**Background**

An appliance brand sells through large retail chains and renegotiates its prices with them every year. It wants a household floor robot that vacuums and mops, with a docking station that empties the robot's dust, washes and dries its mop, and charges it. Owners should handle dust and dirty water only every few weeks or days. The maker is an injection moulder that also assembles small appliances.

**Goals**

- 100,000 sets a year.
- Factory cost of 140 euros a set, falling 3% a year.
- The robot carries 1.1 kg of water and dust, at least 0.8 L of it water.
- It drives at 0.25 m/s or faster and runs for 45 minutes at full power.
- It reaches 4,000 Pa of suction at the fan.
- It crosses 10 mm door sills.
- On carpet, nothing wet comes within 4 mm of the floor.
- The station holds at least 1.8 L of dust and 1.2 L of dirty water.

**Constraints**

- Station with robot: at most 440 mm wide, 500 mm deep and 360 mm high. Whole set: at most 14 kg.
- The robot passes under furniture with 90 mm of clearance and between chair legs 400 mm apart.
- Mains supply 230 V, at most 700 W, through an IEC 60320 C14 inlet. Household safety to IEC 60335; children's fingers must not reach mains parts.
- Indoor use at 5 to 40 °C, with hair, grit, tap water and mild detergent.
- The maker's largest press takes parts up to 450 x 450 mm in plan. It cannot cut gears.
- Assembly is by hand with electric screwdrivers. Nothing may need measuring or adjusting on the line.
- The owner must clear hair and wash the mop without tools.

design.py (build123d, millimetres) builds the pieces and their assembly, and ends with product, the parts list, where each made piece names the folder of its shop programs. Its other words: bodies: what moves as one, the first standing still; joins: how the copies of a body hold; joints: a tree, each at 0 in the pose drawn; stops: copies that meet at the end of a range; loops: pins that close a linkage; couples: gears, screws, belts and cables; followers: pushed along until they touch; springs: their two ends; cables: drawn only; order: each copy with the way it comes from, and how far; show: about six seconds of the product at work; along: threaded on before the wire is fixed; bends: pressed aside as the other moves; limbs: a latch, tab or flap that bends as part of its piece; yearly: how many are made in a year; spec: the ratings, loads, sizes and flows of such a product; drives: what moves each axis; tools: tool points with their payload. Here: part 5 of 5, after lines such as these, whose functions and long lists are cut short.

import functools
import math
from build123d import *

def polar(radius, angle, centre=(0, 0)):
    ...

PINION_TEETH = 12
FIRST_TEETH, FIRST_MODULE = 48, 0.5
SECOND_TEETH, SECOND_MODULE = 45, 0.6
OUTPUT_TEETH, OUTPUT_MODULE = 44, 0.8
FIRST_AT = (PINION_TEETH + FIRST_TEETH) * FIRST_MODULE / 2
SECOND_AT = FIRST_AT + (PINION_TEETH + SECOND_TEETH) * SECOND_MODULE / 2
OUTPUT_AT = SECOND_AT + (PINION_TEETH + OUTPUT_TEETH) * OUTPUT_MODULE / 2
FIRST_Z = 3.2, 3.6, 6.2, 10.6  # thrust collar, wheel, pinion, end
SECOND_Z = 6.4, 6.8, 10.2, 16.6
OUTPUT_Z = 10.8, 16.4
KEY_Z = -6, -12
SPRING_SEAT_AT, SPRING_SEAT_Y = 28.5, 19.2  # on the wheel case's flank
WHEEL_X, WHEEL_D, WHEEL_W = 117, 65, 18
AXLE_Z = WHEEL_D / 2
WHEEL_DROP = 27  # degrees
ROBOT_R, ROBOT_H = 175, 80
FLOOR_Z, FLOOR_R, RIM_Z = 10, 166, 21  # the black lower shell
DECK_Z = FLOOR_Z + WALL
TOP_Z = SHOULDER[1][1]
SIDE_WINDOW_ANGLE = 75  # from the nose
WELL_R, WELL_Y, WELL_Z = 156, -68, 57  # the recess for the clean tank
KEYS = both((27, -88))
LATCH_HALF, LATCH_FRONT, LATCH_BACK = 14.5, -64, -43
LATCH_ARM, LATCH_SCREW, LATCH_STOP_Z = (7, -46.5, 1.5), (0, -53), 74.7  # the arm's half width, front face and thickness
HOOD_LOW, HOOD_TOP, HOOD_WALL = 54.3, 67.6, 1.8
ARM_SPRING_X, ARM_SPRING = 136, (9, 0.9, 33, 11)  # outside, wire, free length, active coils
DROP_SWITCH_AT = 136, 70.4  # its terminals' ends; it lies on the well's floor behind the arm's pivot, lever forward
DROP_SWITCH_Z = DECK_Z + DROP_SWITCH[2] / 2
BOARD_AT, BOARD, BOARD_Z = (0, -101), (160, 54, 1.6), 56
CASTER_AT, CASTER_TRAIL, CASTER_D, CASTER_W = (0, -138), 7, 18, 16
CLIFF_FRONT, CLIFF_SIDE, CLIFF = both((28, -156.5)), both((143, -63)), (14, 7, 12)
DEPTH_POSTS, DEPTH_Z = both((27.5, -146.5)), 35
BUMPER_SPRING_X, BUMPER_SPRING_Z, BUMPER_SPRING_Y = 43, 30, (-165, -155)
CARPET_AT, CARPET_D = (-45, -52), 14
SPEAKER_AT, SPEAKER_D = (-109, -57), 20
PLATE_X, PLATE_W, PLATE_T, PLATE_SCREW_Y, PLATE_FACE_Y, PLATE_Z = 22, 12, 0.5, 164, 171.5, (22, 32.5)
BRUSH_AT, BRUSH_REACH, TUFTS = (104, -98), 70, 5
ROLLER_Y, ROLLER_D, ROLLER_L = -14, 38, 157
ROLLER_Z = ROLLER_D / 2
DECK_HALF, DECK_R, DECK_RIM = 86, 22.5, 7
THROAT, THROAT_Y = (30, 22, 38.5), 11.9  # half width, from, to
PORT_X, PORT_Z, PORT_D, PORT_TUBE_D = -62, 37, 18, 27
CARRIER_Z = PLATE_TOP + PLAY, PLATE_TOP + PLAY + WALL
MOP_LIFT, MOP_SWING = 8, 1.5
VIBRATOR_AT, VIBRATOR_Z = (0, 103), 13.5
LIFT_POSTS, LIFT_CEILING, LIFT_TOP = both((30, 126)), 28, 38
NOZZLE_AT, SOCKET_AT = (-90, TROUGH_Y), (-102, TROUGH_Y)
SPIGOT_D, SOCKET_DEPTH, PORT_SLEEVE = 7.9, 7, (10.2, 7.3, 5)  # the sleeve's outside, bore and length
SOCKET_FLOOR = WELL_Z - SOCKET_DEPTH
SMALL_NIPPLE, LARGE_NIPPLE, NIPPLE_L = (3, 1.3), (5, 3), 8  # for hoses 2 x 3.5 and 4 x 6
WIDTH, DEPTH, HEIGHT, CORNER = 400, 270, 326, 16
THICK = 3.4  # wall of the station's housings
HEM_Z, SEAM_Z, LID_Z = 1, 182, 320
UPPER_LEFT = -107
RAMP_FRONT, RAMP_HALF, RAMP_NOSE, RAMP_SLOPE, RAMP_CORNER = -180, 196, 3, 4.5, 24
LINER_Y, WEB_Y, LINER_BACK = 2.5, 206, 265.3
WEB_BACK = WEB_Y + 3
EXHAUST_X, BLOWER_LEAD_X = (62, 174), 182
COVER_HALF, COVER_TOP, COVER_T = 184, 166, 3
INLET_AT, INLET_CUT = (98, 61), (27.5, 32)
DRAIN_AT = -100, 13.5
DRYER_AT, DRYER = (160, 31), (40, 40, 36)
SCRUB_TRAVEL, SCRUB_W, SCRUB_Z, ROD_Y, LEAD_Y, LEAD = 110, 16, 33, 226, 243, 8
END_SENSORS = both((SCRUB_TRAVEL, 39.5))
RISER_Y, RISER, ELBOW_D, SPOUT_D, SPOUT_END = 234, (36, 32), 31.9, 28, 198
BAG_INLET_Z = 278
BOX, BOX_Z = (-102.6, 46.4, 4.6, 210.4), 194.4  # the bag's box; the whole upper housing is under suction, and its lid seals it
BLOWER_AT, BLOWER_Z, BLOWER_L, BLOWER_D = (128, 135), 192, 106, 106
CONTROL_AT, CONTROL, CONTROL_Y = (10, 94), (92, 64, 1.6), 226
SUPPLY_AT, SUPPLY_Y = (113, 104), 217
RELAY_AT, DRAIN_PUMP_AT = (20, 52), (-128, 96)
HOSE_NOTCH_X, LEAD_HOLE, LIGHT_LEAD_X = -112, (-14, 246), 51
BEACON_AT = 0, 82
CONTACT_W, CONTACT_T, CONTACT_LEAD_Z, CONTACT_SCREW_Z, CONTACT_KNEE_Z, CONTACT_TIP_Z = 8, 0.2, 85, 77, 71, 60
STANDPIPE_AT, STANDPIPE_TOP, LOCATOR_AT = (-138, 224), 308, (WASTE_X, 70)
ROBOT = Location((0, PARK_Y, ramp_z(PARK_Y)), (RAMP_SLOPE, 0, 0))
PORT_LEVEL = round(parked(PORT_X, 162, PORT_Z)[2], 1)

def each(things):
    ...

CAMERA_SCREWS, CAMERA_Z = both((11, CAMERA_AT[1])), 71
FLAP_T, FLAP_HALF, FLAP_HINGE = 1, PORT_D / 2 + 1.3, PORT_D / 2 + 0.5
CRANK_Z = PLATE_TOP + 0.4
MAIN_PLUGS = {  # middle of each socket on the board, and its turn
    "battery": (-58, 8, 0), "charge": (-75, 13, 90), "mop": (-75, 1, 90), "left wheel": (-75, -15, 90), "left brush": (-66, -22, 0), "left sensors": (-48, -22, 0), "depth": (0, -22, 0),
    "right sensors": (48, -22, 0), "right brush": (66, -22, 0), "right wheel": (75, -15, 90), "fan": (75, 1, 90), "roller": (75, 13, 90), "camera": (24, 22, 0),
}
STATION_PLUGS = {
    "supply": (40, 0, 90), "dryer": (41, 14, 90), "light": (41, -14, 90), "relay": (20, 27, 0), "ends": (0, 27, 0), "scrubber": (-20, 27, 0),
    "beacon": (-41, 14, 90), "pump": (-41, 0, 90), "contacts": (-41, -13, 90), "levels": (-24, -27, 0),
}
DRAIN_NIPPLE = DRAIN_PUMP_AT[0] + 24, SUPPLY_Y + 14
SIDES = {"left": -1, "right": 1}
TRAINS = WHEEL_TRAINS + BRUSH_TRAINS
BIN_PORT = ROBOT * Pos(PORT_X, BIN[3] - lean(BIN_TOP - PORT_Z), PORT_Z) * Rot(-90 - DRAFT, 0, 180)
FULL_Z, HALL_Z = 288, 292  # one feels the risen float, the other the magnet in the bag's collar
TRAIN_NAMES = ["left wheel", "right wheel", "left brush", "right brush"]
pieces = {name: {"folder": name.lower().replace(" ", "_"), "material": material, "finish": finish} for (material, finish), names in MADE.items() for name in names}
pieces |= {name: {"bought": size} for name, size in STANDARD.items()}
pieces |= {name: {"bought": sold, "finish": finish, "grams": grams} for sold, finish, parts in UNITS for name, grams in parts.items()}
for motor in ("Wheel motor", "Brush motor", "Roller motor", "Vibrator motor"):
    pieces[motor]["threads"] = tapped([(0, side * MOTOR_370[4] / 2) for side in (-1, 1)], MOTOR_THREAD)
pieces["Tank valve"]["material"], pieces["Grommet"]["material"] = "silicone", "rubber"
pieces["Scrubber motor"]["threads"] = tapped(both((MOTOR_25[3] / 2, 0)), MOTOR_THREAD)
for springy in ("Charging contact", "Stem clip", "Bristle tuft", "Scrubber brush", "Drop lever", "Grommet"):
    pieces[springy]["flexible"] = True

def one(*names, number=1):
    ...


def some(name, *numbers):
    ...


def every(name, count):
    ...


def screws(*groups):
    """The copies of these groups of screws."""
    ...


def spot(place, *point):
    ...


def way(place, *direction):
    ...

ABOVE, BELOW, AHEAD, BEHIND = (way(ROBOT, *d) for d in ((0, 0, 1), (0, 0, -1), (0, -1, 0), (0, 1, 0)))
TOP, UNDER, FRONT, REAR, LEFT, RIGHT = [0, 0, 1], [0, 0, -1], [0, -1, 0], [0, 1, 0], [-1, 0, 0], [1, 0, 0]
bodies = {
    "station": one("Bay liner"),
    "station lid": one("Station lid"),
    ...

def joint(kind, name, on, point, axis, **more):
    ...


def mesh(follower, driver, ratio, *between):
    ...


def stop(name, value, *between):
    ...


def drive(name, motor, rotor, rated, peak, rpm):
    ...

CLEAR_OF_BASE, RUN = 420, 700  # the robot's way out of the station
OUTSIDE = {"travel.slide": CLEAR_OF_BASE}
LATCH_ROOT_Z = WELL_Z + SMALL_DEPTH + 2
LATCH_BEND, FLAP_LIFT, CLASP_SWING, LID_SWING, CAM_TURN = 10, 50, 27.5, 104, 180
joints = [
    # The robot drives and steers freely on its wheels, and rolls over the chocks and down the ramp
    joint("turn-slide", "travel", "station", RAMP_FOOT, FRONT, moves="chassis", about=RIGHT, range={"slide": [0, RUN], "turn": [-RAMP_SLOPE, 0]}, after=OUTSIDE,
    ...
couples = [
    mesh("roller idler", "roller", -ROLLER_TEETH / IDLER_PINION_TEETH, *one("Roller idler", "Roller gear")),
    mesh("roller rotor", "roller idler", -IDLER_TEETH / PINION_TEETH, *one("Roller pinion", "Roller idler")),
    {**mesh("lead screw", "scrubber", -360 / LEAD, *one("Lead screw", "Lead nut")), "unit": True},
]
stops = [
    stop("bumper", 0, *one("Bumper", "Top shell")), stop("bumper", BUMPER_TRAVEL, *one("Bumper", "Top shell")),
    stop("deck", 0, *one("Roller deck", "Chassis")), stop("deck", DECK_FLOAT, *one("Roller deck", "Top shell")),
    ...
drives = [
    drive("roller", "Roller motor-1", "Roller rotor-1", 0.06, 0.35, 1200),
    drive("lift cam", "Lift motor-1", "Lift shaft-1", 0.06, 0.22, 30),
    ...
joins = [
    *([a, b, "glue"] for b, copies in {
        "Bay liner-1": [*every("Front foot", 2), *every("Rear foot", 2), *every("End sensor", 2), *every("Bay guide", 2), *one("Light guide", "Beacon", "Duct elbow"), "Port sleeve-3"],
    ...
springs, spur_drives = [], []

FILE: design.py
for k, (name, train) in enumerate(zip(TRAIN_NAMES, TRAINS), 1):
    side, kind = name.split()
    n, title, out, back = 1 + (side == "right"), kind.title(), way(train, 0, 0, 1), way(train, 0, 0, -1)
    case, cover, motor, rotor, gear, hub = one(*(f"{title} {part}" for part in ("case", "cover", "motor", "rotor", "gear", "hub")), number=n)
    small, first, second = one("Pinion", "First gear", "Second gear", number=k)
    pins, frame, axis = some("Gear pin", 2 * k - 1, 2 * k), *((f"{side} arm", RIGHT) if kind == "wheel" else ("chassis", ABOVE))
    bodies |= {name: [gear, hub, *screws(f"{name} hub")], f"{name} second": [second], f"{name} first": [first], f"{name} rotor": [rotor, small]}
    joins += [[small, rotor, "press"], *([pin, case, "press"] for pin in pins)]
    steps = [{"put": [case]}, {"put": [motor, rotor], "from": back, "travel": 40}]
    steps += [{"put": copies, "from": out, "travel": 32} for copies in (screws(f"{name} motor"), [small], pins, [first], [second], [gear], [cover], screws(f"{name} cover"))]
    if kind == "wheel":
        tyre, inner, outer, coil_spring = one("Tyre", "Axle bearing inner", "Axle bearing outer", "Arm spring", number=n)
        bodies[frame] = [case, cover, motor, outer, *pins, *screws(f"{name} motor", f"{name} cover")]
        bodies[name] += [tyre, inner]
        joints.append(joint("hinge", frame, "chassis", spot(train), RIGHT, range=[0, WHEEL_DROP], after=OUTSIDE, lifted=True))
        stops += [stop(frame, 0, case, f"{side.title()} wheel hood-1"), stop(frame, WHEEL_DROP, case, "Chassis-1")]
        joins += [[tyre, hub, "overmould"], [outer, case, "press"], [inner, gear, "press"]]
        seat = SIDES[side] * ARM_SPRING_X, OUTPUT_AT - SPRING_SEAT_AT
        springs.append({"copy": coil_spring, "from": [frame, spot(ROBOT, *seat, AXLE_Z + SPRING_SEAT_Y)], "to": ["chassis", spot(ROBOT, *seat, HOOD_TOP - HOOD_WALL)]})
        drives.append(drive(name, motor, rotor, 0.15, 0.8, 88))
        steps.insert(1, {"put": [inner, outer], "from": out, "travel": 25})
        spur_drives.append({"group": name, "steps": [{"put": [hub]}, {"put": [tyre], "from": back, "travel": 25}]})
        steps += [{"put": [f"@{name}"], "from": back, "travel": 30}, {"put": screws(f"{name} hub"), "from": back, "travel": 25}]
    else:
        tufts = some("Bristle tuft", *range(TUFTS * (n - 1) + 1, TUFTS * n + 1))
        bodies[name] += tufts
        joins += [[tuft, hub, "glue"] for tuft in tufts]
        drives.append(drive(name, motor, rotor, 0.05, 0.25, 135))
        spur_drives.append({"group": f"{side} side brush", "steps": [{"put": [hub]}, {"put": tufts, "from": BELOW, "travel": 12}]})
    spur_drives.append({"group": f"{name} drive", "steps": steps})
    joints += [joint("hinge", name + part, frame, spot(train, x, 0, z), axis) for part, x, z in (("", OUTPUT_AT, OUTPUT_Z[0]), (" second", SECOND_AT, SECOND_Z[2]), (" first", FIRST_AT, FIRST_Z[2]), (" rotor", 0, 0))]
    couples += [mesh(f"{name} second", name, -OUTPUT_TEETH / PINION_TEETH, second, gear), mesh(f"{name} first", f"{name} second", -SECOND_TEETH / PINION_TEETH, first, second),
                mesh(f"{name} rotor", f"{name} first", -FIRST_TEETH / PINION_TEETH, small, first)]

for n, side in enumerate((-1, 1), 1):
    ends = [spot(ROBOT, side * BUMPER_SPRING_X, y, BUMPER_SPRING_Z) for y in BUMPER_SPRING_Y]
    springs.append({"copy": f"Bumper spring-{n}", "from": ["bumper", ends[0]], "to": ["chassis", ends[1]]})
    springs.append({"copy": f"Lift spring-{n}", "from": ["mop", spot(ROBOT, *LIFT_POSTS[n - 1], CARRIER_Z[1])], "to": ["chassis", spot(ROBOT, *LIFT_POSTS[n - 1], LIFT_CEILING)]})

# ---------------------------------------------------------------- order of assembly


def put(copies, direction, travel):
    return {"put": each(copies), "from": direction, "travel": travel}


def group(name, first, *steps):
    return {"group": name, "steps": [{"put": each(first)}, *steps]}


def in_turn(direction, travel, *steps):
    return [put(copies, direction, travel) for copies in steps]


ROLLER_TILT = 7.6  # its idle end swings down, then it slides off its drive
ROLLER_DECK = [
    group("roller drive", "Roller case-1", put(["Axle bearing inner-3", "Axle bearing outer-3"], RIGHT, 25), put(one("Roller motor", "Roller rotor"), LEFT, 20),
          *in_turn(RIGHT, 30, screws("roller motor"), *one("Roller pinion", "Idler pin", "Roller idler", "Roller gear", "Roller cover"), screws("roller cover"))),
    group("idle end", "Bearing block-1", put(one("Roller bearing inner", "Roller bearing outer"), RIGHT, 8)),
    group("roller", "Roller tube-1", *in_turn(RIGHT, ROLLER_L, every("Roller blade", 3), every("Bristle strip", 3), "Roller cap-1"), *in_turn(LEFT, 25, "Roller cap-2", "Axle pin-2", "@idle end")),
    group("roller deck", "Roller deck-1", *in_turn(RIGHT, 50, "@roller drive", screws("roller drive")), put("Throat seal-1", BEHIND, 12)),
]
MOP = [
    group("mop", "Mop carrier-1", put(one("Vibrator motor", "Vibrator rotor"), ABOVE, 30),
          *in_turn(BELOW, 20, screws("vibrator"), *one("Eccentric", "Crank bearing", "Pad plate", "Mop pad")), *in_turn(ABOVE, 40, every("Washer", 3), screws("pad plate"), every("Lift spring", 2))),
    group("lift drive", one("Lift motor", "Lift shaft"), put("Lift cam-1", AHEAD, 12)),
]
SHELLS = [
    group("bumper", "Bumper-1", put("Front window-1", AHEAD, 15), *(put(f"Side window-{n}", way(ROBOT * Rot(0, 0, side * SIDE_WINDOW_ANGLE), 0, -1, 0), 10) for n, side in ((1, -1), (2, 1)))),
    group("top shell", "Top shell-1", put(["Camera window-1", "Port sleeve-2", "Tank latch-1"], ABOVE, 35), put("Side window-3", BEHIND, 10),
          *in_turn(BELOW, 60, ["Camera-1", *every("Touch key", 2)], screws("camera", "latch"))),
    group("bin", "Bin-1", *in_turn(BEHIND, 8, "Bin flap-1", "Port seal-1"), *in_turn(ABOVE, 40, "Filter-1", "Bin lid-1")),
    group("clean tank", "Tank body-1", *in_turn(ABOVE, 30, "Tank valve-1", "Tank top-1", "Fill plug-1")),
]
ROBOT_STEPS = [
    put([*every("Cliff sensor", 4), *every("Bump switch", 2), *every("Infrared sensor", 3), *every("Charging plate", 2), *one("Carpet sensor", "Speaker", "Depth sensor")], ABOVE, 60),
    put(screws("charging plates", "depth sensor"), ABOVE, 40),
    put(every("Glide", 2), BELOW, 10), put(screws("glides"), ABOVE, 40), put("@caster", BELOW, 35), put("Stem clip-1", LEFT, 10),
    *in_turn(ABOVE, 70, *(one("Drop switch", "Drop lever", number=n) for n in (1, 2))),
    *in_turn(ABOVE, 70, "@left wheel drive", "@right wheel drive", every("Arm spring", 2), "Left wheel hood-1", "Right wheel hood-1", screws("hoods")),
    *in_turn(ABOVE, 70, "@left brush drive", "@right brush drive", screws("brush drives"), "@roller deck", some("Clamp", 1, 2), screws("deck clamps")),
    put("@mop", BELOW, 50),
    *in_turn(ABOVE, 50, "@lift drive", "Water pump-1", some("Clamp", 3, 4), screws("motor clamps"), "Lift yoke-1", screws("yoke")),
    *in_turn(ABOVE, 50, one("Fan", "Fan rotor"), screws("fan"), "@fan duct", "Emptying duct-1", screws("emptying duct"), "Main board-1", screws("main board")),
    *in_turn(ABOVE, 70, every("Bumper spring", 2), "@bumper", "@top shell", screws("top shell")),
    {"put": ["@roller"], "turn": {"at": spot(ROBOT, DECK_HALF + KEY_Z[1], ROLLER_Y, ROLLER_Z), "axis": AHEAD, "angle": ROLLER_TILT},
     "path": [way(ROBOT * Rot(0, -ROLLER_TILT, 0), -5, 0, 0), way(ROBOT, 0, 0, -45)]},
    *in_turn(BELOW, 60, screws("nose"), "Battery-1", "Battery cover-1", screws("battery cover"), "Roller guard-1", "@left side brush", "@right side brush", screws("left brush hub", "right brush hub")),
    *in_turn(ABOVE, 70, "@bin", "@clean tank"),
]
STATION_GROUPS = [
    group("carriage", "Scrubber carriage-1", put(one("Lead screw", "Lead nut"), RIGHT, 140), *in_turn(RIGHT, 140, screws("lead nut"), "Guide rod-1")),
    group("end bracket", "Scrubber bracket-2", put("End bush-1", LEFT, 8)),
    group("scrubber", "Scrubber bracket-1", put(one("Scrubber motor", "Scrubber shaft"), LEFT, 20),
          *in_turn(RIGHT, 20, screws("scrubber motor"), "@carriage"), put("@end bracket", RIGHT, 20)),
    group("upper housing", "Upper housing-1", put(one("Grommet", "Cap seal"), TOP, 140)),
    group("blower cap", "Blower cap-1", put("Blower seal-1", UNDER, 115)),
    group("rear cover", "Rear cover-1", put("Mains inlet-1", REAR, 40)),
    group("base", "Base-1", *in_turn(UNDER, 25, one("Left catch", "Right catch"), screws("catches")), put("Strainer-1", TOP, 30)),
    group("waste tank", "Waste tank-1", *in_turn(TOP, 50, one("Float", "Waste seal"), "Waste lid-1"), put("Clasp-1", FRONT, 20), put(every("Hinge pin", 2), LEFT, 70)),
]
order = [
    *spur_drives, *ROLLER_DECK, *MOP, *SHELLS,
    group("caster", "Caster fork-1", *in_turn(BELOW, 35, "Caster stem-1", "Caster roller-1"), put("Axle pin-1", LEFT, 30)),
    group("fan duct", "Fan duct-1", put("Fan seal-1", AHEAD, 10)),
    group("robot", "Chassis-1", *ROBOT_STEPS),
    *STATION_GROUPS,
    {"put": ["Bay liner-1"]},
    put([*every("Front foot", 2), *every("Rear foot", 2)], UNDER, 10), put("Bay guide-1", RIGHT, 20), put("Bay guide-2", LEFT, 20),
    {"put": ["Light guide-1"], "path": [[0, 3, 0], [0, 0, 10]]}, put("Light strip-1", TOP, 10),
    *in_turn(FRONT, WEB_Y, every("Charging contact", 2), screws("contacts"), "Port sleeve-3"),
    put([*every("End sensor", 2), *one("Beacon", "Duct elbow")], REAR, 75), *in_turn(FRONT, WEB_Y, "Port boot-1", "Dock seal-1"), put("@scrubber", BEHIND, 170),
    *in_turn(REAR, 65, screws("brackets"), one("Station board", "Power supply", "Blower relay", "Drain pump", "Dryer"), screws("station board", "wall units")),
    {"put": ["Scrubber brush-1"], "path": [[0, 0, 10], [0, -WEB_Y, 0]]},
    *in_turn(TOP, SEAM_Z, "Inner frame-1", screws("inner frame"), "Exhaust filter-1", "Lower housing-1", screws("lower housing"), "@upper housing", screws("upper housing")),
    *in_turn(TOP, SEAM_Z, "Bag box-1", screws("bag box"), "Riser-1", "Duct elbow-2", "Hall sensor-1"),
    {"put": ["Hall sensor-2"], "path": [[0, 6, 0], [0, 0, 40]]},
    *in_turn(TOP, 140, "Blower mount-1", one("Blower", "Blower rotor"), "@blower cap", screws("blower cap"), "Foam filter-1"),
    {"put": ["Dust bag-1"], "path": [[0, -12, 0], [0, 0, 140]]},
    *in_turn(TOP, 20, "Bag lid-1", "Inner cover-1", screws("inner cover"), "Lid seal-1", "Station lid-1", "Port sleeve-1"), put("@waste tank", TOP, 160),
    *in_turn(REAR, 40, "@rear cover", screws("rear cover")),
    put("@base", FRONT, 220), put("@robot", FRONT, CLEAR_OF_BASE),
]

# ---------------------------------------------------------------- cables and hoses
#
# Station rails
#   230 V, 3.2 A: inlet and its fuse > power supply; > blower relay > blower. The blower's frame is earthed.
#   20 V, 3.25 A: power supply > station board. Low-side switches (5.7 A, 12 A from 1 A of load) work the relay's coil, drain pump (0.3 A), dryer (1.25 A),
#       light and charging contacts (1.25 A); an H-bridge limited to 1 A works the scrubber motor. Each has its own two-core lead, but the contacts have two single ones.
#       A divider on the contacts shows a docked robot or a short, and a shunt their current; the robot calls for emptying, washing or drying by keying that current.
#   3.3 V, 2 A: step-down converter > controller, end sensors, float and bag sensors, beacon (three-core leads).
# Robot rails
#   14.4 V, 8 A: protected pack with thermistor > fuse > main board; charged from the plates through the board's chopper.
#       H-bridges work each wheel motor (limit 2.2 A, five cores with the encoder) and the lift motor (limit 0.33 A). Low-side switches work
#       the roller (12 A), both brushes, vibrator and pump (5.7 A). The fan (2.8 A) has its own driver: supply, speed command and speed signal.
#       Shunts show the controller the roller's and the lift motor's currents: it cuts a jammed roller.
#   3.3 V, 2 A: pack or plates, each through a diode > step-down converter > controller, radio, encoders, camera, depth, cliff, bump, infrared and carpet sensors, keys, speaker.
# The 12 V motors are chopped down to their voltage. The lift motor runs until its current limit shows that the cam stands at a stop.
# Stopping: on a key, a dropped wheel or a cliff the controller takes all drivers' inputs low. There are no brakes.

CORES = {1: (1, 0), 2: (0.5, 0.25), 3: (0.45, 0.27), 4: (0.4, 0.29), 5: (0.37, 0.32)}  # diameter of a core and its distance from the middle, as shares of the lead
PAIR, SENSOR, WHEEL_CORES = "red black", "red black white", "red black blue green yellow"
cables = []


def cable(d, colours, frame, body, *points, last=None):
    """A lead d across, with a core of each colour, through points of that frame; its far end may lie on another body."""
    places, colours = [Vector(*spot(frame, *p)) for p in points], colours.split()
    runs = [(b - a).normalized() for a, b in zip(places, places[1:])]
    ways = [(a + b).normalized() for a, b in zip(runs[:1] + runs, runs + runs[-1:])]
    across = [Vector(1, 0.1, 0.1)]
    for w in ways:
        across.append((across[-1] - w * across[-1].dot(w)).normalized())
    thick, apart = CORES[len(colours)]
    for k, colour in enumerate(colours):
        u, v = polar(apart * d, 360 * k / len(colours))
        through = [[body, *([round(c, 3) for c in vector] for vector in (p + s * u + w.cross(s) * v, w))] for p, w, s in zip(places, ways, across[1:])]
        through[-1][0] = last or body
        cables.append({"d": round(thick * d, 1), "finish": f"{colour} rubber", "through": through})


def from_main(plug, d, colours, *points, pin=0, last=None):
    x, y, turn = MAIN_PLUGS[plug]
    x, y = polar(pin, turn, (x + BOARD_AT[0], y + BOARD_AT[1]))
    cable(d, colours, ROBOT, "chassis", (x, y, BOARD_Z + BOARD[2]), (x, y, BOARD_Z + 8), *points, last=last)


def from_control(plug, d, colours, *points, pin=0):
    x, y, turn = STATION_PLUGS[plug]
    x, y = polar(pin, turn, (x, y))
    x, z = CONTROL_AT[0] + x, CONTROL_AT[1] - y
    cable(d, colours, Location(), "station", (x, CONTROL_Y + CONTROL[2], z), (x, CONTROL_Y + 10, z), *points)


def left_lane(x, z, y):
    """From a plug at y over the board's left edge, and rearward beside the bin."""
    return (x + 3, y + 3, 71), (x - 4, y + 10, 63), (x - 2, -70, z), (x, -30, z), (x, 30, z)


def flank(side, *points):
    return [(side * x, y, z) for x, y, z in points]


def to_drop_switch(dx, inboard):
    """Round the outside of a wheel well, through the notch in its back wall, and down to a terminal."""
    x, y = DROP_SWITCH_AT
    lane = (83.6, -110, 70), (112.6, -84, 50), (136, -58, 43), (147, -42, 42), (153.5, -28, 41), (154.5, 0, 40), (154.5, 50, 40), (152, 70, 33), (146, 79, 28), (x + 2, 79, 25.5), (x, 74, 24.5), (x, 70, 23.5)
    return *((p[0] + dx, *p[1:]) for p in lane), (x - inboard / 2, y - 2, 19.5), (x - inboard, y - 1, DROP_SWITCH_Z + 0.5)


from_main("battery", 4, SENSOR, (-55, -97, 71), (-46, -102, 73), (-38, -95, 73), (-40, -84, 73), (-49, -77, 72), (-56, -73, 67), (-58, -72, 59), (-58, -71, 47.8))  # with slack to draw the pack out and unplug it
REAR_LANE = (-83, 80, 53.4), (-76, 100, 53.2), (-50, 140, 52.7)
from_main("charge", 1.4, "red", *left_lane(-84, 53.4, -88), *REAR_LANE, (-32, 156, 44), (-26, 162, PLATE_Z[1]), pin=1)
from_main("charge", 1.4, "black", *left_lane(-84, 51.6, -90), *REAR_LANE, (-10, 150, 51), (18, 156, 44), (26, 162, PLATE_Z[1]), pin=-1)
from_main("mop", 1.8, PAIR, *left_lane(-86, 53.4, -96), (-85, 80, 53.4), (-72, 104, 53.4), (-46, 108, 53), (-28, 105, 48), (-9.2, 103, 45.3), pin=3, last="mop")
from_main("mop", 1.8, PAIR, *left_lane(-88, 53.4, -100), (-87, 80, 53), (-88, 115, 51), (-88, 136, 47), (-92, 138, 35.8))
from_main("mop", 1.8, PAIR, *left_lane(-86, 51.4, -104), (-85, 80, 51.4), (-78, 106, 53.4), (-48, 142, 53), (-16, 154, 45), (-4, 157, 35.8), pin=-3)
from_main("left wheel", 2.4, WHEEL_CORES, (-84, -113, 72), (-95, -101, 64), (-97, -70, 52), (-96, -20, 51), (-93, 25, 44), (-91.5, 49.5, 41.1), last="left arm")
RIGHT_LANE = (103, -74), (104, -56), (104, -37), (102.3, -28), (102, -15), (101, 5)
from_main("right wheel", 2.4, WHEEL_CORES, (84, -113, 72), (96, -101, 64), *((*p, 50.7) for p in RIGHT_LANE), (92, 24, 36), (91.5, 40, 25), (91.5, 49.5, 23.9), last="right arm")
from_main("fan", 2.4, "red black blue yellow", (84, -99, 72), (96, -91, 63), *((*p, 53.3) for p in RIGHT_LANE), (96, 50, 51), (98, 82, 40), (96, 96, 30), (90.2, 100.4, 27))
from_main("roller", 2.4, PAIR, (83, -87, 71), (92, -81, 63), (84, -70, 53), (62, -67, 52.7), (42, -63, 52.7), (37, -50, 50), (46, -42.8, 47.7), last="deck")
from_main("depth", 2, "grey", (0, -130, 70), (0, -140, 63), (0, -150, DEPTH_Z + 14))
from_main("camera", 2, "grey", (19, -82, 69.4), (14, -83, CAMERA_Z - 0.6), pin=2)
from_main("camera", 1.2, "white", (24, -84, 71), (KEYS[1][0], KEYS[1][1], TOP_Z - 1.6), pin=-3)
from_main("camera", 1.2, "white", (19, -88, 68), (8, -99, 69), (-18, -98, 70), (KEYS[0][0], KEYS[0][1], TOP_Z - 1.6), pin=-5)
for name, side in SIDES.items():
    over_board = (56, -118, 71), (84, -108, 72)
    from_main(f"{name} brush", 2, PAIR, *flank(side, (67, -130, 70), (69, -139, 65), (70.6, -142.3, 55.3)))
    from_main(f"{name} wheel", 0.8, "white", *flank(side, *to_drop_switch(-0.6, 5)), pin=5)
    from_main(f"{name} wheel", 0.8, "black", *flank(side, *to_drop_switch(0.6, 0)), pin=1)
    from_main(f"{name} sensors", 1.6, "grey", *flank(side, (46, -130, 70), (43, -141, 60), (36, -151, 42), (33, -156.5, DECK_Z + CLIFF[2])))
    from_main(f"{name} sensors", 1.6, "grey", *flank(side, *over_board, (118, -80, 52), (138, -67, 38), (143, -63, DECK_Z + CLIFF[2])), pin=-side)
    from_main(f"{name} sensors", 1.8, SENSOR, *flank(side, *over_board, (114, -90, 52), (124, -82, 35), (132, -80, 31)), pin=side)
    from_main(f"{name} sensors", 1.6, "grey", *flank(side, *over_board, (120, -76, 53), (142, -56, 47), (153.5, -47, 45)), pin=3 * side)
from_main("left sensors", 1.6, "grey", (-50, -117, 71), (-84, -92, 72), (-92, -76, 54), (-78, -58, 52), (-54, -54, 40), (*CARPET_AT, DECK_Z + 10), pin=3)
from_main("left sensors", 1.6, PAIR, (-50, -118, 71), (-86, -104, 72), (-104, -78, 50), (-108, -62, 30), (*SPEAKER_AT, DECK_Z + 4), pin=6)
from_main("right sensors", 1.6, "grey", (32, -117, 71), (-60, -108, 73), *left_lane(-88, 51.4, -108), (-87, 80, 51), (-80, 110, 53.4), (-46, 146, 53), (-16, 160, 50), (-6, 165, 46), pin=-6)
cable(3.5, "white", ROBOT, "chassis", (*SOCKET_AT, SOCKET_FLOOR - 9.8), (*SOCKET_AT, 38), (SOCKET_AT[0], 91, 29), (SOCKET_AT[0], 92, 29))
cable(3.5, "white", ROBOT, "chassis", (NOZZLE_AT[0], 92, 39), (NOZZLE_AT[0], 91.6, 39), (*NOZZLE_AT, 30), (*NOZZLE_AT, RIM_Z + 8))

STATION = Location(), "station"
LIVE, NEUTRAL, EARTH = ((INLET_AT[0] + dx, LINER_BACK + COVER_T - 31, INLET_AT[1] + dz) for dx, dz in ((-7.4, 3), (7.4, 3), (0.4, 7)))
TO_BLOWER = lambda dx: [(140 + dx, 252, 110), (128 + dx, 244, 138), (160 + dx, 226, 155), (BLOWER_LEAD_X, 204, 157 + dx), (178, 176, 160 + dx), (164.4 + dx, 156, 176), (162 + dx, 154, 192)]
cable(2.4, "brown", *STATION, LIVE, (97, 231, 71), (120, 238, 76), (150, 250, 86), (158.5, 240, 98), (158.5, SUPPLY_Y + 11.6, 100))
cable(2.4, "blue", *STATION, NEUTRAL, (116, 240, 66), (150, 254, 84), (160, 244, 105), (158.5, SUPPLY_Y + 11.6, 108))
cable(2.4, "brown", *STATION, LIVE, (70, 238, 56), (46, 232, 50), (RELAY_AT[0] + 12, 231, 49))
cable(2.4, "brown", *STATION, (RELAY_AT[0] + 12, 231, 55), (46, 234, 56), (70, 252, 80), (118, 254, 86), *TO_BLOWER(-2.6), (153, 150, BLOWER_Z + 8))
cable(2.4, "blue", *STATION, NEUTRAL, (118, 240, 66), (134, 250, 82), *TO_BLOWER(0), (152, 152, BLOWER_Z + 8))
cable(2.4, "green", *STATION, EARTH, (104, 236, 78), (126, 250, 84), *TO_BLOWER(2.6), (151, 154, BLOWER_Z + 8))
from_control("supply", 3.6, PAIR, (58, 244, 98), (67, 237, 103.6), (67.5, SUPPLY_Y + 11.6, 104))
from_control("dryer", 2.8, PAIR, (60, 243, 77), (74, 230, 70), (110, 224, 62), (145, 230, 62), (152, 232, DRYER_AT[1] + DRYER[1] / 2))
from_control("relay", 2, PAIR, (28, 244, 62), (22, 243, 54), (RELAY_AT[0], SUPPLY_Y + 19, RELAY_AT[1]))
from_control("pump", 2.4, PAIR, (-42, 254, 94), (-66, 259, 94), (-84, 246, 95), (-90, 234, 96), (-98, DRAIN_NIPPLE[1], 96))
from_control("scrubber", 2.4, PAIR, (-22, 250, 60), (-70, 258, 52), (-160, 258, 54), (-178, 250, 50), (-175.6, LEAD_Y, 41))
from_control("beacon", 1.6, "grey", (-38, 241, 78), (-45, 232, 75), (-39, 219, 73), (-18, 217, 76), (BEACON_AT[0] - 7, WEB_BACK + 3, BEACON_AT[1]))
from_control("light", 1.6, PAIR, (LIGHT_LEAD_X, 244, 118), (LIGHT_LEAD_X, 236, 136), (LIGHT_LEAD_X, 200, 141), (56, 40, 141), (60, LINER_Y + 10.5, 138))
through_grommet = lambda side: [(LEAD_HOLE[0] + 0.72 * side, LEAD_HOLE[1], z) for z in (172, 180, 186, 194)]
from_control("levels", 1.4, "grey", (LEAD_HOLE[0] + 1, 245, 130), *through_grommet(1), (-24, 230, 276), (PORT_X + 26, BOX[3] + 2.8, HALL_Z), pin=2)
from_control("levels", 1.4, "grey", (LEAD_HOLE[0] - 1, 245, 130), *through_grommet(-1), (-62, 258, 240), (-92, 236, 277), (UPPER_LEFT + THICK + 3.3, STANDPIPE_AT[1], FULL_Z), pin=-2)
for side in (-1, 1):
    from_control("ends", 1.6, "grey", (4 + 2 * side, 242, 63), (2 * side - 7, 234, 56), (3 * side - 10, 219, 46), (side * 18 - 10, 213, 43), (side * 80, 212, 41), (side * (SCRUB_TRAVEL - 5), WEB_BACK + 2, END_SENSORS[0][1]), pin=2 * side)
    x = side * PLATE_X
    from_control("contacts", 1.6, "red" if side < 0 else "black", (-33.5, 242.5, 101 - side), (-40, 236, 94 - side), (-38, 221, 94 - side), (x - 2 - 2 * side, 219, 91), (x, WEB_BACK + 2, CONTACT_LEAD_Z), (x, WEB_Y, CONTACT_LEAD_Z), pin=side)
cable(6, "white", *STATION, (DRAIN_AT[0], WEB_Y + SOCKET_DEPTH + 1.8 + NIPPLE_L, DRAIN_AT[1]), (DRAIN_AT[0], 240, DRAIN_AT[1]),
      (DRAIN_AT[0], 254, 19.5), (DRAIN_AT[0], 260, 33.5), (-101, 254, 47.5), (-103, 237, 61.5), (*DRAIN_NIPPLE, 74), (*DRAIN_NIPPLE, DRAIN_PUMP_AT[1] - 20))
cable(6, "white", *STATION, (*DRAIN_NIPPLE, DRAIN_PUMP_AT[1] + 20), (*DRAIN_NIPPLE, 119), (-118, 227.5, 139), (*STANDPIPE_AT, 162), (*STANDPIPE_AT, SEAM_Z - SOCKET_DEPTH - 1.8 - NIPPLE_L))

# ---------------------------------------------------------------- the product at work


def driving(distance, turns):
    """Wheels, brushes and roller after the robot has run so far."""
    wheel = round(360 * distance / (math.pi * WHEEL_D))
    return {"travel.slide": distance, "left wheel": wheel, "right wheel": wheel, "caster roller": round(wheel * WHEEL_D / CASTER_D),
            "left brush": 360 * turns, "right brush": -360 * turns, "roller": 720 * turns, "fan rotor": 1080 * turns}


show = [
    {"light": True, "seconds": 0.3},
    {"move": {"scrubber": SCRUB_TRAVEL, "blower rotor": 720}, "seconds": 0.6},
    {"move": {"scrubber": -SCRUB_TRAVEL, "blower rotor": 1440}, "seconds": 0.9},
    {"move": {"lift cam": CAM_TURN}, "seconds": 0.5},
    {"move": {**driving(250, 1), "travel.turn": -2}, "seconds": 1.4, "steady": True},
    {"move": {**driving(CLEAR_OF_BASE, 2), "travel.turn": -RAMP_SLOPE}, "seconds": 1, "steady": True},
    {"move": {"lift cam": 0}, "seconds": 0.4},
    {"move": {**driving(RUN, 4), "vibrator": 2160}, "seconds": 1.6, "steady": True},
]

product = {
    "name": "Robot vacuum and mop with all-in-one station",
    "yearly": 100000,
    "pieces": pieces,
    "bodies": bodies,
    "joins": joins,
    "joints": joints,
    "stops": stops,
    "couples": couples,
    "loops": [{"between": ["pad", "vibrator"], "type": "slot", "at": spot(ROBOT, VIBRATOR_AT[0], VIBRATOR_AT[1] + MOP_SWING, CRANK_Z), "axis": ABOVE, "along": BEHIND}],
    "followers": [{"joint": "mop", "between": one("Lift yoke", "Lift cam"), "toward": -1}],
    "limbs": [{"name": "latch", "of": "Tank latch-1", "box": [[-LATCH_HALF - 1, LATCH_FRONT - 1, LATCH_ROOT_Z], [LATCH_HALF + 1, LATCH_BACK + 1, ROBOT_H + 1]],
               "at": spot(ROBOT, 0, LATCH_ARM[1] + LATCH_ARM[2] / 2, LATCH_ROOT_Z), "axis": RIGHT, "range": [0, LATCH_BEND]},
              {"name": "flap", "of": "Bin flap-1", "box": [[-FLAP_HALF - 1, -FLAP_HALF - 1, -1], [FLAP_HALF + 1, FLAP_HINGE, FLAP_T + 1]],
               "at": spot(BIN_PORT, 0, FLAP_HINGE, FLAP_T), "axis": RIGHT, "range": [0, FLAP_LIFT]}],
    "bends": [one("Throat seal", "Bin"), one("Mop pad", "Base"), *(one("Drop lever", "Wheel case", number=n) for n in (1, 2))],
    "springs": springs,
    "drives": drives,
    "tools": [{"on": "Tank body-1", "at": spot(ROBOT, 0, 30, WELL_Z + 10), "payload_kg": 1.1}],  # water and dust
    "cables": cables,
    "order": order,
    "show": show,
    "spec": {
        "size": [WIDTH, DEPTH - RAMP_FRONT, HEIGHT],
        "grams": 12500,
        "volts": 230,
        "watts": 700,
        "flows": [
            {"of": "air", "in": spot(ROBOT, 0, THROAT_Y - 3, sum(THROAT[1:]) / 2), "out": spot(ROBOT, 0, 40, sum(THROAT[1:]) / 2), "bore": 12},  # roller to bin
            {"of": "air", "in": [PORT_X, SPOUT_END + 2, PORT_LEVEL], "out": [PORT_X, SPOUT_END + 2, BAG_INLET_Z], "bore": 20},  # port to bag
        ],
    },
}
